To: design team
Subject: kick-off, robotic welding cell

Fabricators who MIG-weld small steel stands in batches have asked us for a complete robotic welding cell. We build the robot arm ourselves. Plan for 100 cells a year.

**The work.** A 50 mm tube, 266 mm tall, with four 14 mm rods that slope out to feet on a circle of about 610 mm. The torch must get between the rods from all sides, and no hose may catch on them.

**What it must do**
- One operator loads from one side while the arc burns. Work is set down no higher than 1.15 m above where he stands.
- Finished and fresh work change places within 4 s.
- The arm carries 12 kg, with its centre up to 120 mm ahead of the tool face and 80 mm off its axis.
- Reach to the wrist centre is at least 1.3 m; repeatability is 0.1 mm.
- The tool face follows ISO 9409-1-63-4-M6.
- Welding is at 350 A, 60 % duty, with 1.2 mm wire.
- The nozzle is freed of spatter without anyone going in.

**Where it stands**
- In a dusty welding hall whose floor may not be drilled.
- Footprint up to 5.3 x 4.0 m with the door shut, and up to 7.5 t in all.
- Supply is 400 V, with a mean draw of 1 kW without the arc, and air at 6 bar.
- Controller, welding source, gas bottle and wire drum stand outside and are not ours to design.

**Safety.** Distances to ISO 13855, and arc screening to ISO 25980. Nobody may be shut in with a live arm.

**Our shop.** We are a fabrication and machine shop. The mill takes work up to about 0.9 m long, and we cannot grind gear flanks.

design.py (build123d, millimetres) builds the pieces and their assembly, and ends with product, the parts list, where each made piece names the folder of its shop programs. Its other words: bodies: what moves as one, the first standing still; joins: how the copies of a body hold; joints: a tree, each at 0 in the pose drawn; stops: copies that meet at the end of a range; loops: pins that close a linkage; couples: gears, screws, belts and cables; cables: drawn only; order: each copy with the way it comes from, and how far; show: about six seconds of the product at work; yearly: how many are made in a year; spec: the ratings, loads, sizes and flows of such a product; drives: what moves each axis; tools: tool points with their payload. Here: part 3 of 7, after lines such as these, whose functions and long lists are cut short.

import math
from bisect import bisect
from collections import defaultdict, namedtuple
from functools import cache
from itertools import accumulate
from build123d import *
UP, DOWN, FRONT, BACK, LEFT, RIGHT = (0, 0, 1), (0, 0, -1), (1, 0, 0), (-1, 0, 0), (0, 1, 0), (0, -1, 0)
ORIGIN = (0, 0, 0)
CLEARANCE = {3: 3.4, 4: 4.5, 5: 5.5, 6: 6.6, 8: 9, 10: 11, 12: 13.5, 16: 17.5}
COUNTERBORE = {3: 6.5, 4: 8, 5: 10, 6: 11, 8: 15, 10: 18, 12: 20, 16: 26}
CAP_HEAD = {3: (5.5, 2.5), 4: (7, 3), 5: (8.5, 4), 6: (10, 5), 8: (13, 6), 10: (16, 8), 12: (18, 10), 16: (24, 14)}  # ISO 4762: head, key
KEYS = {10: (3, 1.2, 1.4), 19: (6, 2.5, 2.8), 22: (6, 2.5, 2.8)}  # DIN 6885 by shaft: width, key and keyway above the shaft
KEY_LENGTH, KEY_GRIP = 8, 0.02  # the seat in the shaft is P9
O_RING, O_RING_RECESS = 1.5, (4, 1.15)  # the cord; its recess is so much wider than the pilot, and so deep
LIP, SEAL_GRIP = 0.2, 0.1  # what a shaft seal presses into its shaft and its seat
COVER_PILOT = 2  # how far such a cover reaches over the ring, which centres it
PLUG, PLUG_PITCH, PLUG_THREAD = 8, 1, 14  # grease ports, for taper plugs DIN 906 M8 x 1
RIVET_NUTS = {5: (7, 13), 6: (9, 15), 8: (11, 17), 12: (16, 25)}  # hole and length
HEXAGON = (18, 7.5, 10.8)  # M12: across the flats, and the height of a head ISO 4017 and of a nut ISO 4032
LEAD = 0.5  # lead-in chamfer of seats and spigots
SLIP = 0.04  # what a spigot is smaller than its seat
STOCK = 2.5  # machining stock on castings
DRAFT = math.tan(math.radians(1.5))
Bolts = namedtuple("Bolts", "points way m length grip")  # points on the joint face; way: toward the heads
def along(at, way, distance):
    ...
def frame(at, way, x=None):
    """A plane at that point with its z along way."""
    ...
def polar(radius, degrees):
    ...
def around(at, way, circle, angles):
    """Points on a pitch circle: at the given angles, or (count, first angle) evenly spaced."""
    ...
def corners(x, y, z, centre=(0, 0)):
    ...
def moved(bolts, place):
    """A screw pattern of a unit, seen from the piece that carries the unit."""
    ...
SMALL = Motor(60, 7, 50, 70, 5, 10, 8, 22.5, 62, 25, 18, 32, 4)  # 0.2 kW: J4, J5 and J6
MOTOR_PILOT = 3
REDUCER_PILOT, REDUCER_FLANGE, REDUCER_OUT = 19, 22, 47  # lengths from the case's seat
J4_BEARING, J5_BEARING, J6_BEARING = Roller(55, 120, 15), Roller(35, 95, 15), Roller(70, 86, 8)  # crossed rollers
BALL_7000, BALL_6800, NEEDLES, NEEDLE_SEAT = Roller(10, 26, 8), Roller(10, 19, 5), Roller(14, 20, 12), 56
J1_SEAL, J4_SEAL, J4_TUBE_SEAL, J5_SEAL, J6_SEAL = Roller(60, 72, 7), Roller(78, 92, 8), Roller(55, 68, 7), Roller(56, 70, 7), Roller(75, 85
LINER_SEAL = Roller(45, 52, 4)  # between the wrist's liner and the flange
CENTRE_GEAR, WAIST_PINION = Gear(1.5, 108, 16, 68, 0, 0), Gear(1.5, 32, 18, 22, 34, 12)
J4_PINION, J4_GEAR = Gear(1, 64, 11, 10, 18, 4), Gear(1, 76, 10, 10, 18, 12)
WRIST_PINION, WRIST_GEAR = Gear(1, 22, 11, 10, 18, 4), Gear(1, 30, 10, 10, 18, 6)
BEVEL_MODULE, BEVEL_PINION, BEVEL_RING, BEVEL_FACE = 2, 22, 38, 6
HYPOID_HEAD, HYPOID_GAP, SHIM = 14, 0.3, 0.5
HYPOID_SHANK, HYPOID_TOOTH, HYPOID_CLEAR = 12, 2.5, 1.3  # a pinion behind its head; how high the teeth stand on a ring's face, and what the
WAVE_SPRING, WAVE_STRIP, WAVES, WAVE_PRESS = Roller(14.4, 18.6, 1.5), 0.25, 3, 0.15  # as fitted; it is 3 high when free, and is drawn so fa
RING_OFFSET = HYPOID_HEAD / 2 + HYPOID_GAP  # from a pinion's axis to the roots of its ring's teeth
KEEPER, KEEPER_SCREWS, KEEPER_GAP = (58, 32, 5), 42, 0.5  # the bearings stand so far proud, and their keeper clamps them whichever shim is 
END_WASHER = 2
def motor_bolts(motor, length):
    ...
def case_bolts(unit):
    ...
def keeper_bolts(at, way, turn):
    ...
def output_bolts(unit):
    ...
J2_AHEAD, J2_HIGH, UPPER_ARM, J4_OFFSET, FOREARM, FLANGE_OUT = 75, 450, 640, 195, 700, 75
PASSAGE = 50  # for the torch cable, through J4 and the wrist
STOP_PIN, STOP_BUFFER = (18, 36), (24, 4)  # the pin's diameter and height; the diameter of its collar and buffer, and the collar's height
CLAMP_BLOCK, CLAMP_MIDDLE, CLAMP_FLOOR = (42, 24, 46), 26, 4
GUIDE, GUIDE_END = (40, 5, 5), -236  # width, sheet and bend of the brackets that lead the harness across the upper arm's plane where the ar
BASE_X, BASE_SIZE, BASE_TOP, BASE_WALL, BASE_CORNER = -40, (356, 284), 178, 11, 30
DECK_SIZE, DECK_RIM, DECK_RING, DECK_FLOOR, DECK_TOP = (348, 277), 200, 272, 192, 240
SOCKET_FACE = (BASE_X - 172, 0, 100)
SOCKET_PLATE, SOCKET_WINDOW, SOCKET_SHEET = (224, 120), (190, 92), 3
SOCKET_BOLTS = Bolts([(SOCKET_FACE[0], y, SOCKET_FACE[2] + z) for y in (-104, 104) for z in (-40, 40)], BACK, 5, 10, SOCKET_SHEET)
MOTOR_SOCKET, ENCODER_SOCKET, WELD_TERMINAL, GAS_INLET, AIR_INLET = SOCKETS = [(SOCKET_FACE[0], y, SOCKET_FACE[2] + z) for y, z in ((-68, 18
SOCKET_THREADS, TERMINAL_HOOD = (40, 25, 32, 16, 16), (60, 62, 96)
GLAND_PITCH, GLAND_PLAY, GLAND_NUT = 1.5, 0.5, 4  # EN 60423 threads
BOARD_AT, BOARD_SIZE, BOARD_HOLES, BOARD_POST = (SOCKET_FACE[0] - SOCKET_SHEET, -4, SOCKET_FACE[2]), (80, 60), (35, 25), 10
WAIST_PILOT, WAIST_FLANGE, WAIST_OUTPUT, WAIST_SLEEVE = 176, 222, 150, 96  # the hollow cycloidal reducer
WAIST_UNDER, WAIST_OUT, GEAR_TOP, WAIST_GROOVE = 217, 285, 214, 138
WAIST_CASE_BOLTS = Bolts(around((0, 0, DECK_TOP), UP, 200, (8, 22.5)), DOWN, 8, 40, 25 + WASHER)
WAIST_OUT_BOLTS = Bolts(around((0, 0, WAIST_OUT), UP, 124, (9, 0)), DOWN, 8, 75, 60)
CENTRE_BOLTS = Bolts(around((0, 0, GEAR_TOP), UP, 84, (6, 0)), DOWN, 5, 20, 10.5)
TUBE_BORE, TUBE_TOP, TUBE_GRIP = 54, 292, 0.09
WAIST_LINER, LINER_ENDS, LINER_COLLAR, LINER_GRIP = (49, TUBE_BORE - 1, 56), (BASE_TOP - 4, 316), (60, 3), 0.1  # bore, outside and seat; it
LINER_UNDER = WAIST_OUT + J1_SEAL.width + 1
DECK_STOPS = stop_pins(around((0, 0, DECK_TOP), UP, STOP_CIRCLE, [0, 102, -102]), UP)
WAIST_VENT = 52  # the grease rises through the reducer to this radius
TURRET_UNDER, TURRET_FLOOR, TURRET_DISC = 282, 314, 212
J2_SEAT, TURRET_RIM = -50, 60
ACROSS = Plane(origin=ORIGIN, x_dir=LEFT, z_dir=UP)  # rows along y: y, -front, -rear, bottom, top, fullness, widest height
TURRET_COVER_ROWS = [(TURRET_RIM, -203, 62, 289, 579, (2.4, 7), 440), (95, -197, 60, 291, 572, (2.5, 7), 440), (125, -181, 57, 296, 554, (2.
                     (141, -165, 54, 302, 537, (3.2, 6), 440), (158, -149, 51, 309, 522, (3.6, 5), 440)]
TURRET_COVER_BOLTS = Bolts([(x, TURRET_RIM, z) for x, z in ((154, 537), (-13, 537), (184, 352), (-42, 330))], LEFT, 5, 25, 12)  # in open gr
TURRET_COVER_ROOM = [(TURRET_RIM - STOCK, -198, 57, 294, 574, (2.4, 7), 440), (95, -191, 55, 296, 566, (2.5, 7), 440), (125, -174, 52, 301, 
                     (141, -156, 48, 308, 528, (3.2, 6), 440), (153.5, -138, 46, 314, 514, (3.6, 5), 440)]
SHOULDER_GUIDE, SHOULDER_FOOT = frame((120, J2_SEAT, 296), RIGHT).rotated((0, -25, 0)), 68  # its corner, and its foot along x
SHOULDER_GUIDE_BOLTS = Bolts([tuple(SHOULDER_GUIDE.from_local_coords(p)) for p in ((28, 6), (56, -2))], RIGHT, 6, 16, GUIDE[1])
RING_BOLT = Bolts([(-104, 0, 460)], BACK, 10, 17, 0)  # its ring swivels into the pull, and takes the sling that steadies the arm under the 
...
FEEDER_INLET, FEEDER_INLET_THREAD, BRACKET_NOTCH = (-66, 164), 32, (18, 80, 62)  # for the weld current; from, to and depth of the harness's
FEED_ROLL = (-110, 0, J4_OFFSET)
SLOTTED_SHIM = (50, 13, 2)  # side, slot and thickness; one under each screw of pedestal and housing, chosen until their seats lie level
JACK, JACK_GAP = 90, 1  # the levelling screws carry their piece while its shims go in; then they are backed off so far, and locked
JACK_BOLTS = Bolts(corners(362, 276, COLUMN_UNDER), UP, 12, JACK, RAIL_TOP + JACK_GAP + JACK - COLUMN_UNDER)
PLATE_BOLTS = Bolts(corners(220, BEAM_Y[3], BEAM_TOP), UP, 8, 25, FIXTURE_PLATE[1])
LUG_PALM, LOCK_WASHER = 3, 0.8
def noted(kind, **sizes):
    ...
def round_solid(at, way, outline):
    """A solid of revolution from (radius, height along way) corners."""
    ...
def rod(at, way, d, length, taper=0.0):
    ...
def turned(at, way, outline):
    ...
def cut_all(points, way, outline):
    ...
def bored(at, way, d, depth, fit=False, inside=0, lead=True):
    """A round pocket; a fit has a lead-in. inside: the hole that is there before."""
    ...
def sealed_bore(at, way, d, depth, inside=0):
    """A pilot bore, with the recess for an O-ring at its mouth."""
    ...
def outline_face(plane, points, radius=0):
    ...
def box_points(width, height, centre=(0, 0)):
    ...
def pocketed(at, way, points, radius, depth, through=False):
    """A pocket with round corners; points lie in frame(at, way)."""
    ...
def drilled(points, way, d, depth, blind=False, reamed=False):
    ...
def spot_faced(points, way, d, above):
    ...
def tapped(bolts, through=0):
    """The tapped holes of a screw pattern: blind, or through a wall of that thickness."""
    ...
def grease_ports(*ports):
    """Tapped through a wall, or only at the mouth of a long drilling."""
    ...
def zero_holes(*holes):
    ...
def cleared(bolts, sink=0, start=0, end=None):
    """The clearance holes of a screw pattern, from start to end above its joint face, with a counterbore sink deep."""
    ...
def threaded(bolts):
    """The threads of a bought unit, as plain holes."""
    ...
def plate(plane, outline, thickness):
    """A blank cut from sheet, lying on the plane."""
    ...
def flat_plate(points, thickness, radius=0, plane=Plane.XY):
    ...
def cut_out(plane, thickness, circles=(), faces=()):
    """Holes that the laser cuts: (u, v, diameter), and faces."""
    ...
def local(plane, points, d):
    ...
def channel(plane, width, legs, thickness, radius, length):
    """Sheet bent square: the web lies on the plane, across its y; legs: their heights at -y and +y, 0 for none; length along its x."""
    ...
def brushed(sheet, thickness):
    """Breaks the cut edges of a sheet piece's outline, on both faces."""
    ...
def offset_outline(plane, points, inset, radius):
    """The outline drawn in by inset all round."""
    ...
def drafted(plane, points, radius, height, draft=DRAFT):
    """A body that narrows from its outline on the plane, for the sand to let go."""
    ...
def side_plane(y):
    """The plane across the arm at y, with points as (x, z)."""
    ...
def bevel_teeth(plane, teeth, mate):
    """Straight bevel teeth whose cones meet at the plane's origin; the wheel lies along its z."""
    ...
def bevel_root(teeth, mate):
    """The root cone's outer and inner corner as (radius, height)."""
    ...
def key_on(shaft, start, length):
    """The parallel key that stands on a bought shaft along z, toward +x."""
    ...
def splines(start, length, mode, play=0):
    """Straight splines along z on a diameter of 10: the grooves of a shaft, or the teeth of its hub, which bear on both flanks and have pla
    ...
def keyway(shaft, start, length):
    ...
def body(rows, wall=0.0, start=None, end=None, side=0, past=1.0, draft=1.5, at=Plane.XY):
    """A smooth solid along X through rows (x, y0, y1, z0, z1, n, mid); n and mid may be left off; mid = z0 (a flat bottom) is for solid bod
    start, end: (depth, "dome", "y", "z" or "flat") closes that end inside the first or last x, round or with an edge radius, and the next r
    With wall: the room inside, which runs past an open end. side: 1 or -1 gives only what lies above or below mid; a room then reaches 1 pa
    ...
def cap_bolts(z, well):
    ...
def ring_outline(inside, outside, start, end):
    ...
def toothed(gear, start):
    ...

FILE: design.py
def keyed_gear(gear):
    """A keyed spur gear: its hub stands on z = 0, and is chamfered to bear on a bearing's inner ring only."""
    bore, hub, tip, top = gear.bore / 2, gear.hub / 2, gear.module * (gear.teeth + 2) / 2, gear.hub_length + gear.width
    with BuildPart() as part:
        turned(ORIGIN, UP, [(bore + 0.3, 0), (hub - 1.5, 0), (hub, 1.5), (hub, gear.hub_length), (tip, gear.hub_length), (tip, top), (bore + 0.3, top), (bore, top - 0.3), (bore, 0.3)])
        toothed(gear, gear.hub_length)
        keyway(gear.bore, 0, top)
    return part.part


@cache
def make_waist_pinion():
    return keyed_gear(WAIST_PINION)


@cache
def make_j4_pinion():
    return keyed_gear(J4_PINION)


@cache
def make_j4_gear():
    return keyed_gear(J4_GEAR)


@cache
def make_wrist_pinion():
    return keyed_gear(WRIST_PINION)


@cache
def make_wrist_gear():
    return keyed_gear(WRIST_GEAR)


@cache
def make_centre_gear():
    gear = CENTRE_GEAR
    bore, tip, under = gear.bore / 2, gear.module * (gear.teeth + 2) / 2, GEAR_TOP - gear.width
    with BuildPart() as part:
        turned(ORIGIN, UP, [(bore, under), (tip, under), (tip, GEAR_TOP), (bore + LEAD, GEAR_TOP), (bore, GEAR_TOP - LEAD)])
        toothed(gear, under)
        cleared(CENTRE_BOLTS, sink=gear.width - CENTRE_BOLTS.grip)
    return part.part


@cache
def make_waist_tube():
    land = J1_SEAL.bore / 2
    r = land + TUBE_GRIP / 2
    with BuildPart() as part:
        turned(ORIGIN, UP, [(TUBE_BORE / 2 + 1, BASE_TOP), (r - LEAD, BASE_TOP), (r, BASE_TOP + 1), (r, DECK_FLOOR), (r + 1.5, DECK_FLOOR), (r + 1.5, DECK_FLOOR + 4), (land, DECK_FLOOR + 5.5),
                            (land, TUBE_TOP - 1.5), (land - LEAD, TUBE_TOP), (TUBE_BORE / 2 + 1, TUBE_TOP), (TUBE_BORE / 2, TUBE_TOP - 1), (TUBE_BORE / 2, BASE_TOP + 1)])
    return part.part


@cache
def make_waist_liner():
    """The leads slide on it from under the deck into the turret's room; both its mouths are flared, and its collar lies shut in above the tube."""
    (bore, outside, seat), (under, top), (collar_, thick) = (d / 2 for d in WAIST_LINER), LINER_ENDS, LINER_COLLAR
    seat, shoulder_ = seat + LINER_GRIP / 2, LINER_UNDER + thick
    with BuildPart() as part:
        turned(ORIGIN, UP, [(bore + 1.2, under), (outside - 0.3, under), (outside, under + 1), (outside, LINER_UNDER), (collar_ / 2, LINER_UNDER), (collar_ / 2, shoulder_), (seat, shoulder_), (seat, top - 1), (seat - LEAD, top),
                            (bore + 2.2, top), (bore + 0.7, top - 2), (bore, top - 6), (bore, under + 4), (bore + 0.4, under + 1.2)])
    return part.part


SOCKET_PLANE = frame(SOCKET_FACE, BACK)
BOARD_PLANE = frame(BOARD_AT, FRONT)
BOARD_POINTS = [tuple(BOARD_PLANE.from_local_coords(p)) for p in corners(*BOARD_HOLES, 0)]


@cache
def make_socket_plate():
    with BuildPart() as part:
        flat_plate(box_points(*SOCKET_PLATE), SOCKET_SHEET, 8, SOCKET_PLANE)
        cut_out(SOCKET_PLANE, SOCKET_SHEET, [local(SOCKET_PLANE, [p], d + GLAND_PLAY)[0] for p, d in zip(SOCKETS, SOCKET_THREADS)] + local(SOCKET_PLANE, SOCKET_BOLTS.points, CLEARANCE[5]))
        drilled(BOARD_POINTS, BACK, 4.2, SOCKET_SHEET)
    return part.part


@cache
def make_battery_board():
    with BuildPart() as part:
        extrude(outline_face(Plane.XY, box_points(*BOARD_SIZE), 2), 1.6)
        cut_out(Plane.XY, 1.6, [(x, y, 3.2) for x, y, _ in corners(*BOARD_HOLES, 0)])
    return part.part


def flutes(y, half):
    """The grooves that lead down the turret cover to its screws, from y outward."""
    turns = [Pos(x, z) * Rot(0, 0, math.degrees(math.atan2(z - J2_HIGH, x - J2_AHEAD))) for x, _, z in TURRET_COVER_BOLTS.points]
    return [drafted(side_plane(y), [tuple((at * Pos(*p)).position)[:2] for p in box_points(60, 2 * half, (30 - half, 0))], half - 1, -120, -DRAFT) for at in turns]


@cache
def turret_cover_skin():
    with BuildPart() as skin:
        add(body([(TURRET_RIM - STOCK, *TURRET_COVER_ROWS[0][1:]), *TURRET_COVER_ROWS[1:]], end=(6, "flat"), draft=0, at=ACROSS))
        add(flutes(TURRET_RIM + TURRET_COVER_BOLTS.grip + STOCK, 8), mode=Mode.SUBTRACT)
    return skin.part


@cache
def turret_cover_core():
    with BuildPart() as room:
        add(body(TURRET_COVER_ROOM, draft=0, at=ACROSS))
        add(flutes(TURRET_RIM - 2 * STOCK, 13), mode=Mode.SUBTRACT)
        add(drafted(side_plane(TURRET_RIM), box_points(140, 140, (J2_AHEAD, 440)), 20, 30, 2 * DRAFT))
    return room.part


@cache
def make_turret_cover():
    with BuildPart() as part:
        add(turret_cover_skin())
        add(turret_cover_core(), mode=Mode.SUBTRACT)
        pocketed((70, TURRET_RIM - 5, 434), RIGHT, box_points(300, 320), 11, 5)
        pocketed((0, TURRET_RIM, TURRET_FLOOR - 22), RIGHT, box_points(204, 46), 11, TURRET_DISC / 2 + 3 - TURRET_RIM)  # it clears the turret's foot
        drilled(TURRET_COVER_BOLTS.points, RIGHT, CLEARANCE[TURRET_COVER_BOLTS.m], TURRET_COVER_BOLTS.grip + STOCK)
        spot_faced([along(p, LEFT, TURRET_COVER_BOLTS.grip) for p in TURRET_COVER_BOLTS.points], LEFT, 12, STOCK + 1)
    return part.part


def guide_clamps(guide, side, *places):
    """The screws of the clamps on a guide's long leg: inside its bend (1) or outside (-1), at these y."""
    way = tuple(guide.x_dir * side)
    return Bolts([along((guide.origin.X, y, guide.origin.Z), way, GUIDE[1] * (side > 0)) for y in places], way, 6, 10, CLAMP_FLOOR)


SHOULDER_CLAMP, ELBOW_CLAMPS = guide_clamps(SHOULDER_GUIDE, -1, GUIDE_END + 14), guide_clamps(ELBOW_GUIDE, 1, GUIDE_END + 14, -154)


def harness_guide(guide, foot, bolts, clamps):
    """An angle, from its corner: its foot lies along x on the casting, and its leg stands up along z."""
    (width, sheet, bend), place = GUIDE, guide.location.inverse()
    with BuildPart() as part:
        channel(Plane((foot / 2, width / 2, 0), RIGHT, UP), foot, (guide.origin.Y - GUIDE_END, 0), sheet, bend, width)
        cleared(moved(bolts, place))
        tapped(moved(clamps, place), through=sheet)
    return part.part


@cache
def make_shoulder_guide():
    return harness_guide(SHOULDER_GUIDE, SHOULDER_FOOT, SHOULDER_GUIDE_BOLTS, SHOULDER_CLAMP)


@cache
def make_elbow_guide():
    return harness_guide(ELBOW_GUIDE, ELBOW_FOOT, ELBOW_GUIDE_BOLTS, ELBOW_CLAMPS)


@cache
def make_forearm_cover():
    plane = frame(HAND_HOLE_AT, RIGHT)
    with BuildPart() as part:
        flat_plate(box_points(*FOREARM_COVER[:2]), FOREARM_COVER[2], 8, plane)
        cut_out(plane, FOREARM_COVER[2], local(plane, FOREARM_COVER_BOLTS.points + WRIST_CLAMP_BOLTS.points, CLEARANCE[4]))
    return part.part


def hood(y, points, high, bevel, inset):
    """A faceted hood over an outline, toward +y; inset shrinks it all round."""
    def wire(at, less):
        return offset_outline(side_plane(y + at), points, less + inset, 9 - inset).outer_wire()
    return Solid.make_loft([wire(0, 0), wire(high - bevel - inset / 2, 2), wire(high - inset, 2 + bevel - inset / 2)], ruled=True)

@cache
def make_j3_cover():
    with BuildPart() as part:
        add(hood(J3_NEAR, J3_COVER_OUTLINE, J3_COVER_DEEP, 9, 0))
        for x, y, z in J3_COVER_BOLTS.points:
            extrude(outline_face(side_plane(y), box_points(14, 20, (x, z - math.copysign(3.5, z))), 5), J3_COVER_BOLTS.grip, dir=LEFT)
        add(hood(J3_NEAR, J3_COVER_OUTLINE, J3_COVER_DEEP, 9, COVER_WALL), mode=Mode.SUBTRACT)
        cut_all(J3_COVER_BOLTS.points, LEFT, ring_outline(0, CLEARANCE[4], 0, J3_COVER_BOLTS.grip))
        cut_all([J3_LEADS], UP, ring_outline(0, LEAD_HOLE, -8, 2))
    return part.part


@cache
def j4_cover_skin():
    return hood(J4_SIDE + PLATE - STOCK, J4_PLATE_OUTLINE, J4_COVER_HIGH + STOCK, 13, 0)


@cache
def j4_cover_core():
    y = J4_SIDE + PLATE - STOCK
    with BuildPart() as room:
        add(hood(y, J4_COVER_ROOM, J4_COVER_HIGH + STOCK - 5, 7, 0))
        add(drafted(side_plane(y), J4_COVER_POCKET, 5, -20, 4 * DRAFT))
        add(drafted(side_plane(y), box_points(64, 50, (140, 101)), 8, 24, 2 * DRAFT))
    return room.part


@cache
def make_j4_cover():
    with BuildPart() as part:
        add(j4_cover_skin())
        add(j4_cover_core(), mode=Mode.SUBTRACT)
        pocketed((170, J4_SIDE + PLATE - 5, 125), RIGHT, box_points(220, 250), 33, 5)
        cleared(J4_COVER_BOLTS, sink=J4_COVER_HIGH - J4_COVER_BOLTS.grip)
        grease_ports(J4_COVER_PORT)
    return part.part


@cache
def make_j4_motor_cover():
    with BuildPart() as part:
        extrude(outline_face(side_plane(J4_SIDE), SHROUD_OUTLINE, 1), J4_SIDE - SHROUD_END, dir=RIGHT)
        for ear in ([(129, 59), (148, 59), (148, 73), (129, 73)], [(216, 104), (231, 104), (234, 118), (216, 118)]):
            extrude(outline_face(side_plane(J4_SIDE), ear), SHROUD_BOLTS.grip, dir=RIGHT)
        plain_holes(SHROUD_BOLTS)
    return part.part


def hub_cap(z, well):
    plane, bolts = side_plane(ARM_OUTSIDE), cap_bolts(z, well)
    with BuildPart() as part:
        plate(plane, plane * Pos(0, z) * Face(Wire.make_circle(well / 2 + 15)), CAP_SHEET)
        cut_out(plane, CAP_SHEET, local(plane, bolts.points, CLEARANCE[bolts.m]))
    return part.part


@cache
def make_j2_cap():
    return hub_cap(*ARM_HUBS[0][::2])


@cache
def make_j3_cap():
    return hub_cap(*ARM_HUBS[1][::2])


def motor_seat(motor, through, threads_=True):
    """Pilot, pinion hole and screw holes of a small motor, in a plate."""
    bolts = moved(motor_bolts(SMALL, 16), motor)
    sealed_bore(tuple(motor.position), bolts.way, SMALL.pilot, MOTOR_PILOT + 0.5)
    bored(along(motor.position, bolts.way, -MOTOR_PILOT - 0.5), bolts.way, through, PLATE - MOTOR_PILOT)
    if threads_:
        tapped(bolts, through=PLATE)
    else:
        drilled(bolts.points, bolts.way, CLEARANCE[bolts.m], PLATE)


def keeper_outline(more=0):
    x, y = KEEPER[0] / 2 + 1.6 * more, KEEPER[1] / 2 + more
    return [(x, 0), (9, y), (-9, y), (-x, 0), (-9, -y), (9, -y)]


@cache
def make_j4_motor_plate():
    with BuildPart() as part:
        flat_plate(J4_PLATE_OUTLINE, PLATE, 9, side_plane(J4_SIDE + PLATE))
        cut_out(side_plane(J4_SIDE + PLATE), PLATE, faces=[frame(along(J4_SHAFT, LEFT, PLATE), LEFT) * outline_face(Plane.XY.rotated((0, 0, J4_KEEPER_TURN)), keeper_outline(1.5), 6)])
        motor_seat(J4_MOTOR, 26)
        drilled(J4_DOWELS, RIGHT, 5, PLATE, reamed=True)
        cleared(J4_PLATE_BOLTS, sink=PLATE - J4_PLATE_BOLTS.grip)
        tapped(J4_COVER_BOLTS, through=PLATE)
        tapped(SHROUD_BOLTS, through=PLATE)
    return part.part


J4_CENTRE = (0, 0, J4_OFFSET)


@cache
def make_j4_seal_ring():
    front, rear, seat, pilot = J4_ROOT - 2, J4_FRONT - COVER_PILOT, J4_SEAL.outside / 2, J4_BEARING.outside / 2
    with BuildPart() as part:
        turned(J4_CENTRE, FRONT, [(44, J4_FRONT), (pilot, J4_FRONT), (pilot, rear + 0.3), (pilot + 0.3, rear), (69, rear), (69, front - 2), (67, front), (seat + LEAD, front), (seat, front - LEAD),
                                  (seat, front - J4_SEAL.width), (44, front - J4_SEAL.width)])
        cleared(J4_RING_BOLTS, sink=front - J4_RING_BOLTS.points[0][0] - J4_RING_BOLTS.grip, start=J4_BEARING.width)
        zero_holes(J4_ZERO)
    return part.part


@cache
def make_j4_rear_cover():
    rear, seat, pilot = J4_REAR - J4_REAR_COVER, J4_TUBE_SEAL.outside / 2, (J4_RING + 6 - 4 * SLIP) / 2
    with BuildPart() as part:
        turned(J4_CENTRE, FRONT, [(seat + LEAD, rear), (73, rear), (73, J4_REAR), (pilot, J4_REAR), (pilot, J4_REAR + 3), (pilot - LEAD, J4_REAR + 4), (29, J4_REAR + 4), (29, rear + J4_TUBE_SEAL.width), (seat, rear + J4_TUBE_SEAL.width), (seat, rear + LEAD)])
        cleared(J4_REAR_BOLTS, end=J4_REAR_COVER)
    return part.part


@cache
def make_j4_tube():
    seat, r, pilot = J4_FRONT - FOREARM_BOLTS.grip, J4_TUBE_SEAL.bore / 2, (J4_TUBE_PILOT - SLIP / 2) / 2
    with BuildPart() as part:
        turned(ORIGIN, FRONT, [(PASSAGE / 2 + LEAD, J4_TUBE_END), (r - LEAD, J4_TUBE_END), (r, J4_TUBE_END + 1.5), (r, seat), (pilot, seat), (pilot, seat + 3 - LEAD), (pilot - LEAD, seat + 3), (PASSAGE / 2, seat + 3), (PASSAGE / 2, J4_TUBE_END + LEAD)])
        drilled([(seat + 3, y, z) for _, y, z in FOREARM_BOLTS.points], FRONT, CLEARANCE[5], 3)
    return part.part


@cache
def make_motor_plate():
    rear = WRIST_REAR - PLATE
    with BuildPart() as part:
        flat_plate(box_points(BEAM_NEAR - BEAM_FAR, 2 * BEAM_HALF, ((BEAM_NEAR + BEAM_FAR) / 2, 0)), PLATE, 11, frame((rear, 0, 0), FRONT))
        motor_seat(J5_MOTOR, 26)
        bored((rear, *DRIVE_SHAFT_AT), BACK, BALL_6800.outside, FLOATING_SEAT, fit=True)
        drilled([(rear + FLOATING_SEAT, *DRIVE_SHAFT_AT)], BACK, 15, PLATE - FLOATING_SEAT)
        spot_faced([(WRIST_REAR - 2.5, *DRIVE_SHAFT_AT)], FRONT, 20, 2.5)
        spot_faced([(WRIST_REAR - 4, *p) for p in (J5_SHAFT, J6_SHAFT)], FRONT, 10, 4)
        cleared(CASE_BOLTS, sink=PLATE - CASE_BOLTS.grip)
        drilled(CASE_DOWELS, BACK, 5, PLATE, reamed=True)
        cleared(WRIST_BOLTS, end=PLATE)
        drilled(WRIST_DOWELS, FRONT, 5, PLATE, reamed=True)
    return part.part


@cache
def make_rear_plate():
    (y, z), (width, high), (keel, step) = CASE_MIDDLE, CASE_SIZE, CASE_KEEL
    half = [(keel / 2, -high / 2), (keel / 2 + 8, step - high / 2), (width / 2, step - high / 2), (width / 2, high / 2)]
    with BuildPart() as part:
        flat_plate([(y + s * u, z + v) for s in (1, -1) for u, v in half[::s]], PLATE, 3, frame((REAR_PLATE_AT - PLATE, 0, 0), FRONT))
        motor_seat(J6_MOTOR, 26, threads_=False)
        bored((REAR_PLATE_AT, *DRIVE_SHAFT_AT), FRONT, BALL_6800.outside, BALL_6800.width, fit=True)
        bored((REAR_PLATE_AT - BALL_6800.width, *DRIVE_SHAFT_AT), FRONT, 15, 0.5)
        drilled(REAR_DOWELS, FRONT, 5, PLATE, reamed=True)
    return part.part


@cache
def make_j6_gear_case():
    """It shuts J6's first gears and the drive shaft in with the wrist's grease, and carries the motor and its heat to the motor plate."""
    (y, z), (width, high), (keel, step), (wide, long_, deep) = CASE_MIDDLE, CASE_SIZE, CASE_KEEL, CASE_ROOM
    front, middle = REAR_PLATE_AT + CASE_LENGTH, REAR_PLATE_AT + CASE_LENGTH / 2
    with BuildPart() as part:
        with Locations((middle, y, z)):
            noted("billet", box=Box(CASE_LENGTH + 2, width, high))
        pocketed((middle + CASE_HEAD + 12, y, z + high / 2), UP, box_points(CASE_LENGTH + 24, width + 24), 11, z + high / 2 - CASE_SPINE)
        for s in (-1, 1):
            pocketed((middle, y + s * (keel / 2 + 14), z - high / 2), DOWN, box_points(CASE_LENGTH + 26, 28), 11, step)
        pocketed((front + 1, y, (z - high / 2 + CASE_SPINE) / 2), FRONT, box_points(width + 12, CASE_SPINE - z + high / 2 + 12), 11, 1)
        drilled([(front, *DRIVE_SHAFT_AT)], FRONT, 14, CASE_LENGTH / 2 + 2, blind=True)
        spot_faced([(front - FLOATING_ROOM, *DRIVE_SHAFT_AT)], FRONT, BALL_6800.outside + 0.5, FLOATING_ROOM)
        tapped(CASE_BOLTS)
        drilled(CASE_DOWELS, FRONT, 5, 10, blind=True, reamed=True)
        pocketed((REAR_PLATE_AT - 1, y, z), BACK, box_points(width + 12, high + 12), 11, 1)
        pocketed((REAR_PLATE_AT, y, DRIVE_SHAFT_AT[1] + long_ / 2 - 17), BACK, box_points(wide, long_), 15, deep)
        drilled([(REAR_PLATE_AT + deep, *DRIVE_SHAFT_AT)], BACK, 14, CASE_LENGTH / 2 - deep, blind=True)
        tapped(J6_MOTOR_BOLTS)
        drilled(REAR_DOWELS, BACK, 5, 10, blind=True, reamed=True)
        grease_ports(CASE_PORT)
    return part.part


REAR_SPACER, FRONT_SPACER = 2, 2 + WAVE_SPRING.width
DRIVE_SHAFT = (BALL_6800.width + REAR_SPACER + WRIST_GEAR.width + WRIST_GEAR.hub_length, CASE_LENGTH + FLOATING_SEAT - WAVE_SPRING.width, CASE_LENGTH + BALL_6800.width + SMALL.end)  # its shoulders and its length
DRIVE_KEYS = (BALL_6800.width + 9, DRIVE_SHAFT[2] - 6.5)


def draw_bolt(end, m=4):
    """The screw that holds a gear on a shaft's end, through its washer."""
    return Bolts([(0, 0, end)], UP, m, 12 if m == 4 else 16, END_WASHER + 0.5)


@cache
def make_drive_shaft():
    rear, front, length = DRIVE_SHAFT
    r = BALL_6800.bore / 2
    with BuildPart() as part:
        turned(ORIGIN, UP, [(0, 0), (r - 0.3, 0), (r, 0.3), (r, rear), (6.25, rear), (6.25, front), (r, front), (r, length - 0.3), (r - 0.3, length), (0, length)])
        tapped(draw_bolt(length)._replace(length=10))
        for z in DRIVE_KEYS:
            key_seat(z)
    return part.part


def key_face(plane, less=0):
    r, x = (KEYS[10][0] - less) / 2, (KEY_LENGTH - KEYS[10][0]) / 2
    ends = [Edge.make_three_point_arc((s * x, -s * r), (s * (x + r), 0), (s * x, s * r)) for s in (-1, 1)]
    return plane * Face(Wire(ends + [Edge.make_line((-x, s * r), (x, s * r)) for s in (-1, 1)]))


def key_plane(z):
    """The floor of a key's seat in a shaft of 10."""
    return Plane((5 + KEYS[10][1] - KEYS[10][0], 0, z), UP, FRONT)


def key_seat(z):
    width, high, _ = KEYS[10]
    noted("keyseat", at=(5, 0, z), way=FRONT, width=width - KEY_GRIP, length=KEY_LENGTH - KEY_GRIP, depth=width - high)
    extrude(key_face(key_plane(z), KEY_GRIP), width, dir=FRONT, mode=Mode.SUBTRACT)


@cache
def make_bearing_keeper():
    """It bears all round on the outer ring of a hypoid pinion's bearings."""
    with BuildPart() as part:
        flat_plate(keeper_outline(), KEEPER[2], 5)
        cut_out(Plane.XY, KEEPER[2], [(0, 0, 20)])
        cleared(keeper_bolts(ORIGIN, UP, 0), end=KEEPER[2])
    return part.part


@cache
def make_wrist_cover():
    y, pilot, rim = -WRIST_FAR, (WRIST_CAVITY - SLIP) / 2, WRIST_COVER_BOLTS.grip
    with BuildPart() as part:
        turned(ORIGIN, RIGHT, [(0, y - 4), (pilot - LEAD, y - 4), (pilot, y - 4 + LEAD), (pilot, y), (59.5, y), (59.5, y + rim), (50.5, y + rim), (46, y + 6), (0, y + 6)])
        cleared(WRIST_COVER_BOLTS)
        grease_ports(COVER_PORT)
    return part.part


HUB_ENDS = (-HEAD_SIDE - 1.5, -J5_SEAT + J5_BEARING.width + 2)
BEVEL_SPAN = HUB_ENDS[1] - HUB_ENDS[0] - 2 * BALL_7000.width


@cache
def make_wrist_hub():
    (near, far), seat, pilot, spigot, flange = HUB_ENDS, BALL_7000.outside / 2, (J5_BEARING.bore - SLIP / 2) / 2, (BEVEL_ROOM - SLIP) / 2, -HEAD_SIDE + 8
    with BuildPart() as part:
        turned(ORIGIN, RIGHT, [(seat + LEAD, near), (spigot - LEAD, near), (spigot, near + LEAD), (spigot, -HEAD_SIDE), (HUB_FLANGE / 2, -HEAD_SIDE), (HUB_FLANGE / 2, flange), (J5_SEAL.bore / 2, flange),
                               (J5_SEAL.bore / 2, -J5_SEAT - 1), (J5_SEAL.bore / 2 - LEAD, -J5_SEAT), (pilot, -J5_SEAT), (pilot, far - LEAD), (pilot - LEAD, far), (seat + LEAD, far), (seat, far - LEAD),
                               (seat, far - BALL_7000.width), (10.5, far - BALL_7000.width), (10.5, near + BALL_7000.width), (seat, near + BALL_7000.width), (seat, near + LEAD)])
        tapped(J5_INNER_BOLTS)
        cleared(HEAD_BOLTS, sink=8 - HEAD_BOLTS.grip)
    return part.part


@cache
def make_flange_retainer():
    front, rear, seat, pilot, rim = RETAINER_FRONT, HEAD_FRONT - COVER_PILOT, J6_SEAL.outside / 2, J6_BEARING.outside / 2, HEAD_BARREL / 2
    with BuildPart() as part:
        turned(ORIGIN, FRONT, [(40.5, HEAD_FRONT), (pilot, HEAD_FRONT), (pilot, rear + LEAD), (pilot + LEAD, rear), (rim, rear), (rim, front - 1), (rim - 1, front), (seat + LEAD, front), (seat, front - LEAD),
                               (seat, front - J6_SEAL.width), (40.5, front - J6_SEAL.width)])
        cleared(RETAINER_BOLTS)
    return part.part


@cache
def make_tool_flange():
    rear, seat, land, rim, inner = BEVEL_BOLTS.points[0][0], (J6_BEARING.bore - SLIP / 2) / 2, J6_SEAL.bore / 2, TOOL_FLANGE / 2, LINER_SEAL.outside / 2
    with BuildPart() as part:
        turned(ORIGIN, FRONT, [(PASSAGE / 2, rear), (seat - LEAD, rear), (seat, rear + LEAD), (seat, HEAD_FRONT), (land - LEAD, HEAD_FRONT), (land, HEAD_FRONT + 1), (land, FLANGE_OUT - 9), (rim, FLANGE_OUT - 9),
                               (rim, FLANGE_OUT - LEAD), (rim - LEAD, FLANGE_OUT), (inner + LEAD, FLANGE_OUT), (inner, FLANGE_OUT - LEAD), (inner, LINER_SEAT), (PASSAGE / 2, LINER_SEAT)])
        tapped(BEVEL_BOLTS)
        tapped(TOOL_BOLTS)
        drilled([TOOL_PIN], FRONT, 6, 8, blind=True, reamed=True)
        zero_holes(FLANGE_ZERO)
    return part.part


@cache
def make_wrist_liner():
    """It keeps the torch cable off the bevel gears; the flange's inner seal runs on its nose and keeps their grease in."""
    land, seat, bore, rear, end = LINER_SEAL.bore / 2, PASSAGE / 2 + SLIP, LINER_BORE / 2, LINER_REAR, FLANGE_OUT - 1.5
    with BuildPart() as part:
        turned(ORIGIN, FRONT, [(bore + LEAD, rear), (seat - LEAD, rear), (seat, rear + LEAD), (seat, HEAD_FLOOR), (seat + 2, HEAD_FLOOR), (seat + 2, HEAD_FLOOR + 3), (land, HEAD_FLOOR + 3),
                               (land, end - 1.5), (land - LEAD, end), (bore + LEAD, end), (bore, end - LEAD), (bore, rear + LEAD)])
    return part.part


@cache
def make_torch_insulator():
    with BuildPart() as part:
        turned(ORIGIN, FRONT, ring_outline(40, TOOL_FLANGE, FLANGE_OUT, FLANGE_OUT + INSULATOR))
        cleared(TOOL_BOLTS, end=INSULATOR)
        drilled([along(p, FRONT, INSULATOR) for p in (TOOL_PIN, MOUNT_PIN)], FRONT, 6.1, INSULATOR)
    return part.part


# ======================================================================== the wire feeder's housing

FEEDER_SIDES = [(FEEDER_Y + s * FEEDER_WIDE / 2, (0, s, 0)) for s in (-1, 1)]
FEEDER_ENDS = (FEEDER_FRONT - FEEDER_END / 2, FEEDER_REAR + FEEDER_END / 2)


def feeder_side_bolts(ends, heights):
    return [Bolts([(x, y - way[1] * FEEDER_SHEET, z) for x in ends for z in heights], way, 4, 10, FEEDER_SHEET) for y, way in FEEDER_SIDES]


@cache
def make_feeder_bracket():
    front, rear, half, (start, end, deep) = J4_REAR - J4_REAR_COVER, -215, 86, BRACKET_NOTCH
    with BuildPart() as part:
        channel(Plane(((front + rear) / 2, half, FEEDER_UNDER - FEEDER_BRACKET), RIGHT, UP), front - rear, (0, 142), FEEDER_BRACKET, 12, 2 * half)
        cut_out(frame((front, 0, J4_OFFSET), BACK), FEEDER_BRACKET, [(0, 0, 64)], [Face(Wire.make_polygon([(front, s * y, z) for y, z in ((half, 222), (half, 266), (44, 266))])) for s in (-1, 1)])
        cut_out(frame((0, 0, FEEDER_UNDER), DOWN), FEEDER_BRACKET, [(x, y, CLEARANCE[6]) for x, y, _ in FEEDER_BOLTS.points],
                [outline_face(Plane.XY.offset(FEEDER_UNDER), [(start - 12, -half), (end, -half), (end, deep - half - 10), (end - 10, deep - half), (start + 10, deep - half)])])
        cleared(J4_REAR_BOLTS, start=J4_REAR_COVER)
        tapped(DISTRIBUTOR_BOLTS, through=FEEDER_BRACKET)
        brushed(part.part, FEEDER_BRACKET)
    return part.part


DISTRIBUTOR_BOLTS = Bolts([(x, 62, FEEDER_UNDER) for x in (22, 78)], UP, 4, 10, 4)


def side_holes(heights):
    for bolts in feeder_side_bolts(FEEDER_ENDS, heights):
        cut_all(bolts.points, bolts.way, ring_outline(0, CLEARANCE[4], 0, FEEDER_SHEET))


@cache
def make_feeder_tray():
    with BuildPart() as part:
        channel(Plane((FEEDER_REAR - 4, FEEDER_Y, FEEDER_UNDER), FRONT, UP), FEEDER_WIDE, (FEEDER_BAND, FEEDER_BAND), FEEDER_SHEET, 3, FEEDER_FRONT - FEEDER_REAR + 8)
        side_holes(FEEDER_SIDE_SCREWS[:1])
        cut_all(FEEDER_BOLTS.points, DOWN, ring_outline(0, CLEARANCE[6], 0, FEEDER_SHEET))
        brushed(part.part, FEEDER_SHEET)
    return part.part


@cache
def make_feeder_cover():
    with BuildPart() as part:
        channel(Plane((FEEDER_REAR - 4, FEEDER_Y, FEEDER_TOP), FRONT, DOWN), FEEDER_WIDE, (FEEDER_LID, FEEDER_LID), FEEDER_SHEET, 3, FEEDER_FRONT - FEEDER_REAR + 8)
        side_holes(FEEDER_SIDE_SCREWS[3:])
        brushed(part.part, FEEDER_SHEET)
    return part.part


@cache
def make_feeder_side():
    under, top = FEEDER_UNDER + FEEDER_BAND + FEEDER_SEAM, FEEDER_TOP - FEEDER_LID - FEEDER_SEAM
    with BuildPart() as part:
        flat_plate(box_points(FEEDER_FRONT - FEEDER_REAR + 8, top - under, (sum(FEEDER_ENDS) / 2, (top + under) / 2)), FEEDER_SHEET, 1)
        cut_out(Plane.XY, FEEDER_SHEET, [(x, z, CLEARANCE[4]) for x in FEEDER_ENDS for z in FEEDER_SIDE_SCREWS[1:3]])
        brushed(part.part, FEEDER_SHEET)
    return part.part


def feeder_end(x, circles):
    plane, high = frame((x - FEEDER_END / 2, 0, 0), FRONT), FEEDER_TOP - FEEDER_UNDER - 2 * FEEDER_SHEET
    with BuildPart() as part:
        flat_plate(box_points(FEEDER_WIDE - 2 * FEEDER_SHEET, high, (FEEDER_Y, (FEEDER_TOP + FEEDER_UNDER) / 2)), FEEDER_END, 4, plane)
        cut_out(plane, FEEDER_END, circles + [(y, z, 20 + GLAND_PLAY) for y, z in FEEDER_GLANDS])
        for bolts in feeder_side_bolts([x], FEEDER_SIDE_SCREWS):
            tapped(bolts)
    return part.part


@cache
def make_feeder_front():
    return feeder_end(FEEDER_ENDS[0], [(0, J4_OFFSET, 34), (*FEEDER_INLET, FEEDER_INLET_THREAD + GLAND_PLAY)] + [(y, z, 16 + GLAND_PLAY) for y, z in FEEDER_PORTS])


@cache
def make_feeder_rear():
    return feeder_end(FEEDER_ENDS[1], [(y, z, 16 + GLAND_PLAY) for y, z in (FEEDER_GAS, FEED_ROLL[1:])])  # the wire comes in straight behind the rolls


# ======================================================================== bought: drive units, drawn to their catalogue sizes


def spun(outline, at=ORIGIN, way=UP):
    with BuildPart() as part:
        add(round_solid(at, way, outline))
    return part.part


def plain_holes(bolts, start=0, end=None, sink=0):
    end = bolts.grip if end is None else end
    cut_all(bolts.points, bolts.way, ring_outline(0, CLEARANCE[bolts.m], start, end))
    if sink:
        cut_all(bolts.points, bolts.way, ring_outline(0, COUNTERBORE[bolts.m] - 0.5, end, end + sink))


def octagon(width, z):
    return Pos(0, 0, z) * Face(Wire.make_polygon([polar((width / 2 - 0.6) / math.cos(math.pi / 8), 22.5 + 45 * k) for k in range(8)]))


@cache
def make_stator(motor):
    with BuildPart() as part:
        extrude(outline_face(Plane.XY, box_points(motor.flange, motor.flange), motor.flange / 11), motor.plate, dir=DOWN)
        extrude(octagon(motor.flange, 0), motor.stator, dir=DOWN)
        pilot, neck, gap = (motor.pilot - SLIP) / 2, (motor.shaft + 5.06) / 2, motor.rotor / 2 + 0.5
        add(round_solid(ORIGIN, UP, [(0, 0), (pilot, 0), (pilot, MOTOR_PILOT - LEAD), (pilot - LEAD, MOTOR_PILOT), (0, MOTOR_PILOT)]))
        cut_all([ORIGIN], UP, [(0, MOTOR_PILOT), (neck, MOTOR_PILOT), (neck, -10), (gap, -10), (gap, 8 - motor.stator), (6.03, 8 - motor.stator), (6.03, -motor.stator), (0, -motor.stator)])
        plain_holes(motor_bolts(motor, 0))
    return part.part


@cache
def make_rotor(motor):
    r, neck, drum, back = motor.shaft / 2, motor.shaft / 2 + 2.5, motor.rotor / 2, motor.stator
    with BuildPart() as part:
        add(round_solid(ORIGIN, UP, [(0, motor.end), (r - LEAD, motor.end), (r, motor.end - LEAD), (r, motor.collar), (neck, motor.collar), (neck, -10.2), (drum, -10.2), (drum, 8.2 - back), (6, 8.2 - back),
                                     (6, -back - 4), (drum, -back - 4), (drum, -back - 8), (6, -back - 8), (6, -back - motor.brake - 6), (0, -back - motor.brake - 6)]))
        key_on(motor.shaft, motor.collar + 2, motor.end - motor.collar - 4)
        threaded(draw_bolt(motor.end, motor.draw))
    return part.part


@cache
def make_brake(motor):
    top, room = -motor.stator, motor.rotor / 2 + 2
    with BuildPart() as part:
        extrude(octagon(motor.flange - 2, top), motor.brake, dir=DOWN)
        cut_all([ORIGIN], UP, [(0, top), (6.5, top), (6.5, top - 3.7), (room, top - 3.7), (room, top - 8.3), (6.5, top - 8.3), (6.5, top - motor.brake), (0, top - motor.brake)])
    return part.part


def motor_plugs(motor):
    """Where the power and the encoder lead plug in; they leave along +x."""  # both stand on the end cap
    return [(motor.flange / 2 - 1, s * motor.flange / 8, -motor.stator - motor.brake - motor.encoder / 2) for s in (-1, 1)]


@cache
def make_encoder(motor):
    top, r = -motor.stator - motor.brake, motor.flange * 0.36
    with BuildPart() as part:
        add(round_solid(ORIGIN, UP, [(6.5, top), (r, top), (r, top - motor.encoder + 4), (r - 4, top - motor.encoder), (0, top - motor.encoder), (0, top - 7), (6.5, top - 7)]))
        add([rod(p, BACK, motor.encoder * 0.66, motor.flange / 4) for p in motor_plugs(motor)])
    return part.part


def race(r, start, end, middle):
    """The line between two rings, with the ridge of their rollers."""
    return [(r, start), (r, middle - 2), (r + 2, middle), (r, middle + 2), (r, end)]


@cache
def make_reducer_case(unit):
    pilot, out = (unit.pilot - SLIP) / 2, REDUCER_OUT - 6
    with BuildPart() as part:
        add(round_solid(ORIGIN, UP, [(pilot - LEAD, -REDUCER_PILOT), (pilot, LEAD - REDUCER_PILOT), (pilot, 0), (unit.flange / 2, 0), (unit.flange / 2, REDUCER_FLANGE), (pilot, REDUCER_FLANGE), (pilot, out),
                                     *race(unit.output / 2 + 0.03, -REDUCER_PILOT, out, 10)[::-1]]))
        plain_holes(case_bolts(unit))
    return part.part


@cache
def make_reducer_output(unit):
    r, bore = (unit.output - SLIP) / 2, unit.motor.shaft / 2 + 7.03
    with BuildPart() as part:
        add(round_solid(ORIGIN, UP, [(bore, 4 - REDUCER_PILOT), (bore + 1, 3 - REDUCER_PILOT), *race(r, 3 - REDUCER_PILOT, REDUCER_OUT - LEAD, 10), (r - LEAD, REDUCER_OUT), (0, REDUCER_OUT), (0, 32), (bore, 32)]))
        threaded(output_bolts(unit))
    return part.part


def input_bolt(motor):
    """It draws a reducer's input gear against the motor shaft's collar."""
    return Bolts([(0, 0, motor.end)], UP, motor.draw, 25, 12.5)


@cache
def make_reducer_input(unit):
    """The input gear, in the motor's frame."""
    motor, nose = unit.motor, unit.motor_at + 30
    r, bolt = motor.shaft / 2, input_bolt(motor)
    with BuildPart() as part:
        add(round_solid(ORIGIN, UP, [(r, motor.collar + LEAD), (r + LEAD, motor.collar), (r + 7, motor.collar), (r + 7, nose - 1), (r + 6, nose), (0, nose), (0, motor.end + 1), (r, motor.end + 1)]))
        keyway(motor.shaft, motor.collar, motor.end + 1 - motor.collar)
        plain_holes(bolt, sink=nose - motor.end - bolt.grip)
    return part.part


@cache
def make_waist_case():
    pilot, top = (WAIST_PILOT - SLIP) / 2, WAIST_OUT - 7
    with BuildPart() as part:
        add(round_solid(ORIGIN, UP, [(pilot - LEAD, WAIST_UNDER), (pilot, WAIST_UNDER + LEAD), (pilot, DECK_TOP), (WAIST_FLANGE / 2, DECK_TOP), (WAIST_FLANGE / 2, DECK_TOP + 22), (pilot, DECK_TOP + 22), (pilot, top),
                                     *race(WAIST_OUTPUT / 2 + 0.03, WAIST_UNDER, top, 250)[::-1]]))
        threaded(WAIST_CASE_BOLTS)
    return part.part


@cache
def make_waist_output():
    r, sleeve = (WAIST_OUTPUT - SLIP) / 2, WAIST_SLEEVE / 2 + 0.03
    with BuildPart() as part:
        add(round_solid(ORIGIN, UP, [*race(r, WAIST_UNDER, WAIST_OUT - LEAD, 250), (r - LEAD, WAIST_OUT), (WAIST_VENT + 3, WAIST_OUT), (WAIST_VENT + 3, WAIST_OUT - 2), (38, WAIST_OUT - 2), (38, WAIST_OUT), (32, WAIST_OUT), (32, 275.2), *race(sleeve, WAIST_UNDER, 275.2, 250)[::-1]]))
        cut_all([(0, 0, WAIST_OUT)], DOWN, ring_outline(WAIST_GROOVE, WAIST_GROOVE + O_RING_RECESS[0], 0, O_RING_RECESS[1]))
        cut_all([(-44, 0, WAIST_OUT)], DOWN, ring_outline(0, 6, 0, 10))  # the grease's way up
        plain_holes(WAIST_OUT_BOLTS, sink=WAIST_OUT - WAIST_UNDER - WAIST_OUT_BOLTS.grip)
    return part.part


@cache
def make_waist_input():
    spigot = (CENTRE_GEAR.bore - SLIP) / 2
    with BuildPart() as part:
        add(round_solid(ORIGIN, UP, [(32, GEAR_TOP - 4), (spigot, GEAR_TOP - 4), (spigot, GEAR_TOP), *race(WAIST_SLEEVE / 2, GEAR_TOP, 275, 250), (32, 275)]))
        threaded(CENTRE_BOLTS)
    return part.part


@cache
def make_roller_ring(bearing, outer, bolts_circle=0, m=0, first=0, sink=0):
    """One ring of a crossed roller or angular contact bearing, on z = 0."""
    middle, top = (bearing.bore + bearing.outside) / 4 - 1, bearing.width
    with BuildPart() as part:
        add(round_solid(ORIGIN, UP, [*race(middle + 0.05 * outer, 0, top, top / 2), *[((bearing.outside if outer else bearing.bore) / 2, z) for z in (top, 0)]]))
        if m:
            plain_holes(Bolts(around(ORIGIN, UP, bolts_circle, (8, first)), UP, m, 0, top - sink), sink=sink)
    return part.part

@cache
def make_ball_ring(bearing, outer):
    middle = round(bearing.bore + 0.32 * (bearing.outside - bearing.bore), 1)
    return spun(ring_outline(middle + 0.6, bearing.outside, 0, bearing.width) if outer else ring_outline(bearing.bore, middle, 0, bearing.width))


@cache
def make_wave_spring():
    """It presses the drive shaft's front bearing back with 50 N, which takes up what the lengths stray and keeps the rear gear against its shoulder."""
    middle, count = (WAVE_SPRING.width - WAVE_STRIP) / 2, 8 * WAVES
    rims = [Edge.make_spline([(*polar(d / 2, 360 * k / count), middle + (middle + WAVE_PRESS) * math.cos(2 * math.pi * WAVES * k / count)) for k in range(count)], periodic=True) for d in WAVE_SPRING[:2]]
    with BuildPart() as part:
        add(Solid.extrude(Face.make_surface_from_curves(*rims), Vector(0, 0, WAVE_STRIP)))
    return part.part


@cache
def make_seal(seal):
    r, out, w = seal.bore / 2 - LIP, seal.outside / 2 + SEAL_GRIP, seal.width
    return spun([(out, 0), (out, w), (r + 0.8, w), (r, w - 2), (r, w - 3), (r + 1.4, w - 3), (r + 2, w - 1.5), (out - 1.5, w - 1.5), (out - 1.5, 0)])


@cache
def make_o_ring(d):
    with BuildPart() as part:
        Torus((d + O_RING) / 2, O_RING / 2)
    return part.part


@cache
def make_sleeve(size, bore=0, outside=0):
    """A thin ring that is pressed on or in."""
    r, out, w = (size.bore + bore) / 2, (size.outside + outside) / 2, size.width
    return spun([(r, 0), (out - LEAD, 0), (out, 1.5), (out, w), (r, w)])


J4_REACH, J5_REACH, J6_REACH = 76, 71, 90.5  # from the gear's hub to the middle of each hypoid pinion's head


def pinion_key(gear):
    return gear.hub_length + gear.width / 2 - 2.5


@cache
def make_hypoid_pinion(reach, gear):
    end, r, head = gear.hub_length + gear.width - 0.5, BALL_7000.bore / 2, HYPOID_HEAD / 2 - 0.1
    journal, rings_, shank = (NEEDLES.bore - SLIP) / 2, 2 * BALL_7000.width, HYPOID_SHANK / 2
    with BuildPart() as part:
        add(round_solid(ORIGIN, UP, [(0, end), (r - 0.3, end), (r, end - 0.3), (r, -rings_), (journal, -rings_), (journal, -NEEDLE_SEAT - 3), (shank, -NEEDLE_SEAT - 5),
                                     (shank, 9 - reach), (head, 7 - reach), (head, -6 - reach), (head - 1, -7 - reach), (0, -7 - reach)]))
        key_seat(pinion_key(gear))
        threaded(draw_bolt(end))
    return part.part


@cache
def make_j4_ring():
    """It is pressed into its bearing, and centres the J4 tube."""
    seat, web, pilot, recess = J4_FRONT - J4_BEARING.width - SHIM, J4_FRONT - FOREARM_BOLTS.grip + 3, (J4_BEARING.bore + SLIP / 2) / 2, J4_TUBE_PILOT / 2
    with BuildPart() as part:
        add(round_solid(ORIGIN, FRONT, [(PASSAGE / 2, web), (recess, web), (recess, web - 3), (42, web - 3), (42, J4_FACE), (J4_RING / 2, J4_FACE), (J4_RING / 2, web), (40, web + 4), (40, seat), (pilot, seat),
                                        (pilot, FOREARM_SPIGOT - 1 - LEAD), (pilot - LEAD, FOREARM_SPIGOT - 1), (PASSAGE / 2, FOREARM_SPIGOT - 1)]))
        plain_holes(FOREARM_BOLTS)
    return part.part


@cache
def make_ring_shim(bore, outside, circle, m):
    """Behind a ring gear, where it sets the backlash."""
    with BuildPart() as part:
        add(round_solid(ORIGIN, UP, ring_outline(bore + 0.2, outside, 0, SHIM)))
        plain_holes(Bolts(around(ORIGIN, UP, circle, (8, 0)), UP, m, 0, SHIM))
    return part.part


@cache
def make_j5_ring():
    seat, web = J5_BEARING.width - J5_SEAT + SHIM, J5_INNER_BOLTS.grip - J5_SEAT
    (inner, outer), face = J5_TEETH, -J5_SHAFT[0] - RING_OFFSET
    with BuildPart() as part:
        add(round_solid(ORIGIN, RIGHT, [(J5_BEARING.bore / 2, seat), (29, seat), (29, seat + 0.5), (outer, seat + 0.5), (outer, face), (inner, face), (inner, web), (J5_BEARING.bore / 2, web)]))
        plain_holes(J5_INNER_BOLTS)
    return part.part


J6_RING_WEB = HUB_ENDS[1] + 10


@cache
def make_j6_ring():
    hub, (inner, outer), face = HUB_ENDS[1], J6_TEETH, -J6_SHAFT[0] - RING_OFFSET
    with BuildPart() as part:
        add(round_solid(ORIGIN, UP, [(5, hub + SHIM), (7.5, hub + SHIM), (7.5, hub + 7), (outer, hub + 7), (outer, face), (inner, face), (inner, J6_RING_WEB), (5, J6_RING_WEB)]))
        splines(hub + 1, J6_RING_WEB - hub - 1, Mode.ADD, SLIP)
    return part.part


@cache
def make_bevel_pinion():
    (outer, inner), back, end = bevel_root(BEVEL_PINION, BEVEL_RING), HUB_ENDS[0], J6_RING_WEB - 0.5
    with BuildPart() as part:
        add(round_solid(ORIGIN, UP, [(0, inner[1]), inner, outer, (outer[0], back - SHIM), (5, back - SHIM), (5, end), (0, end)]))
        add(bevel_teeth(Plane.XY, BEVEL_PINION, BEVEL_RING))
        splines(HUB_ENDS[1] + 0.5, end - HUB_ENDS[1], Mode.SUBTRACT)
        threaded(draw_bolt(end))
    return part.part


@cache
def make_bevel_ring():
    (outer, inner), seat, pilot = bevel_root(BEVEL_RING, BEVEL_PINION), HEAD_FRONT - J6_BEARING.width - SHIM, (J6_BEARING.bore - SLIP) / 2
    web, end = BEVEL_BOLTS.points[0][0] - BEVEL_BOLTS.grip, BEVEL_BOLTS.points[0][0] - 0.2
    with BuildPart() as part:
        add(round_solid(ORIGIN, FRONT, [inner, outer, (outer[0], seat), (pilot, seat), (pilot, end), (PASSAGE / 2, end), (PASSAGE / 2, web), (inner[0], web)]))
        add(bevel_teeth(frame(ORIGIN, FRONT), BEVEL_RING, BEVEL_PINION))
        plain_holes(BEVEL_BOLTS)
    return part.part


# ======================================================================== bought: fasteners and fittings


@cache
def make_screw(m, length):
    head, key = CAP_HEAD[m]
    with BuildPart() as part:
        add(round_solid(ORIGIN, UP, [(0, m), (head / 2 - m / 10, m), (head / 2, m * 0.9), (head / 2, 0), (m / 2, 0), (m / 2, m / 10 - length), (m * 0.4, -length), (0, -length)]))
        extrude(Pos(0, 0, m) * Face(Wire.make_polygon([polar(key / math.sqrt(3), 60 * k) for k in range(6)])), m * 0.55, dir=DOWN, mode=Mode.SUBTRACT)
    return part.part


@cache
def make_sunk_screw():
    with BuildPart() as part:
        add(round_solid(ORIGIN, UP, [(0, 0), (8.96, 0), (4, -4.96), (4, 0.8 - PLATE_BOLTS.length), (3.2, -PLATE_BOLTS.length), (0, -PLATE_BOLTS.length)]))
        extrude(Face(Wire.make_polygon([polar(5 / math.sqrt(3), 60 * k) for k in range(6)])), 3.5, dir=DOWN, mode=Mode.SUBTRACT)
    return part.part


def hexagon(flats, under, top):
    """A head or a nut, with its corners chamfered."""
    r, corner = flats / 2, flats / math.sqrt(3)
    ease = (corner - r) * 0.8
    prism = Solid.extrude(Pos(0, 0, under) * Face(Wire.make_polygon([polar(corner, 60 * k) for k in range(6)])), (0, 0, top - under))
    add(prism & round_solid(ORIGIN, UP, [(0, under), (r - 0.1, under), (corner + 0.1, under + ease), (corner + 0.1, top - ease), (r - 0.1, top), (0, top)]))


@cache
def make_levelling_screw():
    m = JACK_BOLTS.m
    with BuildPart() as part:
        hexagon(HEXAGON[0], 0, HEXAGON[1])
        add(round_solid(ORIGIN, UP, [(0, 0), (m / 2, 0), (m / 2, m / 20 - JACK), (m * 0.45, -JACK), (0, -JACK)]))
    return part.part


@cache
def make_nut():
    with BuildPart() as part:
        hexagon(HEXAGON[0], 0, HEXAGON[2])
        cut_all([ORIGIN], UP, ring_outline(0, JACK_BOLTS.m, 0, HEXAGON[2]))
    return part.part


@cache
def make_anchor(m, length):
    """A concrete screw with a flanged hexagon head."""
    with BuildPart() as part:
        hexagon(m + 3, 0, m)
        add(round_solid(ORIGIN, UP, [(0, 3), (m - 2, 3), (m, 2), (m, 0), (m / 2, 0), (m / 2, 2 - length), (m / 2 - 2, -length), (0, -length)]))
    return part.part


@cache
def make_slotted_shim():
    side, slot, thick = SLOTTED_SHIM
    with BuildPart() as part:
        with BuildSketch():
            RectangleRounded(side, side, 4)
            SlotCenterPoint((0, side / 2), (0, 0), slot, mode=Mode.SUBTRACT)
        extrude(amount=thick)
    return part.part


@cache
def make_blanking_plug():  # its ribs are drawn as a plain seat
    r = LEAD_HOLE / 2
    return spun([(0, -10), (r - LEAD, -10), (r + SLIP / 2, -8), (r + SLIP / 2, 0), (r + 2, 0), (r + 2, 1), (r, 2), (0, 2)])


@cache
def make_dowel(d, length):
    return spun([(0, 0), (d * 0.4, 0), (d / 2, d / 10), (d / 2, length - d / 10), (d * 0.4, length), (0, length)])


@cache
def make_diamond_pin(d, length, shank):
    """Its head bears on two lands across y, so that the pitch to the round dowel may stray along x."""
    with BuildPart() as part:
        extrude(outline_face(Plane.XY.offset(shank), [(i * x, j * y) for i, j, flip in ((1, 1, 1), (-1, 1, -1), (-1, -1, 1), (1, -1, -1)) for x, y in ((0.35 * d, 0.1 * d), (0.6, d / 2))[::flip]]), length - shank)
        add(make_dowel(d - 0.06, length), mode=Mode.INTERSECT)
        add(make_dowel(d + SLIP / 2, shank + d / 10) & rod(ORIGIN, UP, 2 * d, shank))
    return part.part


@cache
def make_rivet_nut(m):
    d, length = RIVET_NUTS[m]
    return spun(ring_outline(m, d, -length, 0))  # drawn without the fold that it forms behind the wall


@cache
def make_cable_lug(lug):
    """Its palm lies on z = 0, its barrel points along +x."""
    with BuildPart() as part:
        extrude(outline_face(Plane.XY, box_points(*lug.palm, (lug.middle, 0)), 6), LUG_PALM)
        add(rod((lug.end, 0, lug.axis), BACK, *lug.barrel))
        cut_all([ORIGIN], UP, ring_outline(0, 8.4, 0, LUG_PALM))
    return part.part


@cache
def make_washer(inside, outside, thickness):
    return spun(ring_outline(inside, outside, 0, thickness))


@cache
def make_standoff():
    return spun(ring_outline(3, 4.2, 0, BOARD_POST))


@cache
def make_key():
    with BuildPart() as part:
        extrude(key_face(Plane.XY), KEYS[10][0])
    return part.part


def hexagon_socket(key, top, depth):
    extrude(Pos(0, 0, top) * Face(Wire.make_polygon([polar(key / math.sqrt(3), 60 * k) for k in range(6)])), depth, dir=DOWN, mode=Mode.SUBTRACT)


@cache
def make_stop_pin():
    (d, high), (collar_, seat), r, length = STOP_PIN, STOP_BUFFER, DECK_STOPS.m / 2, DECK_STOPS.length
    with BuildPart() as part:
        add(round_solid(ORIGIN, UP, [(0, -length), (r - 1, -length), (r, 1 - length), (r, 0), (collar_ / 2, 0), (collar_ / 2, seat), (d / 2, seat), (d / 2, high - 1), (d / 2 - 1, high), (0, high)]))
        hexagon_socket(10, high, 8)
    return part.part


@cache
def make_stop_buffer():
    return spun(ring_outline(STOP_PIN[0] - 2 * LIP, STOP_BUFFER[0], STOP_BUFFER[1], STOP_PIN[1] - 1))


@cache
def make_grease_plug():  # drawn without its taper
    with BuildPart() as part:
        add(round_solid(ORIGIN, UP, [(0, -PLUG), (PLUG / 2 - LEAD, -PLUG), (PLUG / 2, LEAD - PLUG), (PLUG / 2, 0), (0, 0)]))
        hexagon_socket(4, 0, 4)
    return part.part


@cache
def make_hoist_ring_bolt():  # drawn without the captive key that tightens it
    (sleeve, seat, head), r, top = HOIST_SLEEVE, RING_BOLT.m / 2, HOIST_CUP[1]
    return spun([(0, -RING_BOLT.length), (r, -RING_BOLT.length), (r, 0), (head / 2, 0), (head / 2, 2), (sleeve / 2, 2), (sleeve / 2, seat), (head / 2, seat), (head / 2, top), (0, top)])


@cache
def make_hoist_ring():
    (d, thick, high), (cup, top), (sleeve, seat, head), play = HOIST_RING, HOIST_CUP, HOIST_SLEEVE, 0.05
    with BuildPart() as part:
        add(rod((0, 0, 2 + play), UP, cup, top - 2))
        with Locations(Plane.YZ.shift_origin((0, 0, high))):
            Torus(d / 2, thick / 2)
        cut_all([ORIGIN], UP, [(0, 0), (sleeve / 2 + play, 0), (sleeve / 2 + play, seat - play), (head / 2 + 0.5, seat - play), (head / 2 + 0.5, high), (0, high)])
    return part.part


@cache
def make_gland(d, wall, high, bore=0):
    """A fitting with a thread of d through that wall; it stands high on z = 0."""
    r = d / 2
    return spun([(bore / 2, -wall - GLAND_NUT - 2), (r, -wall - GLAND_NUT - 2), (r, 0), (r + 4, 0), (r + 4, high * 0.3), (r + 3, high * 0.35), (r + 3, high - 2), (r + 1, high), (bore / 2, high)])


@cache
def make_weld_terminal():
    """A stud through an insulating bush, with a hood over the lug that the source's cable brings."""
    width, high, length = TERMINAL_HOOD
    with BuildPart() as part:
        add(make_gland(SOCKET_THREADS[2], SOCKET_SHEET, 10))
        add(drafted(Plane.XY, box_points(width, high, (-4, -6)), 6, length, 0.06))
        add(rod((0, 0, length), UP, 26, 16))
    return part.part
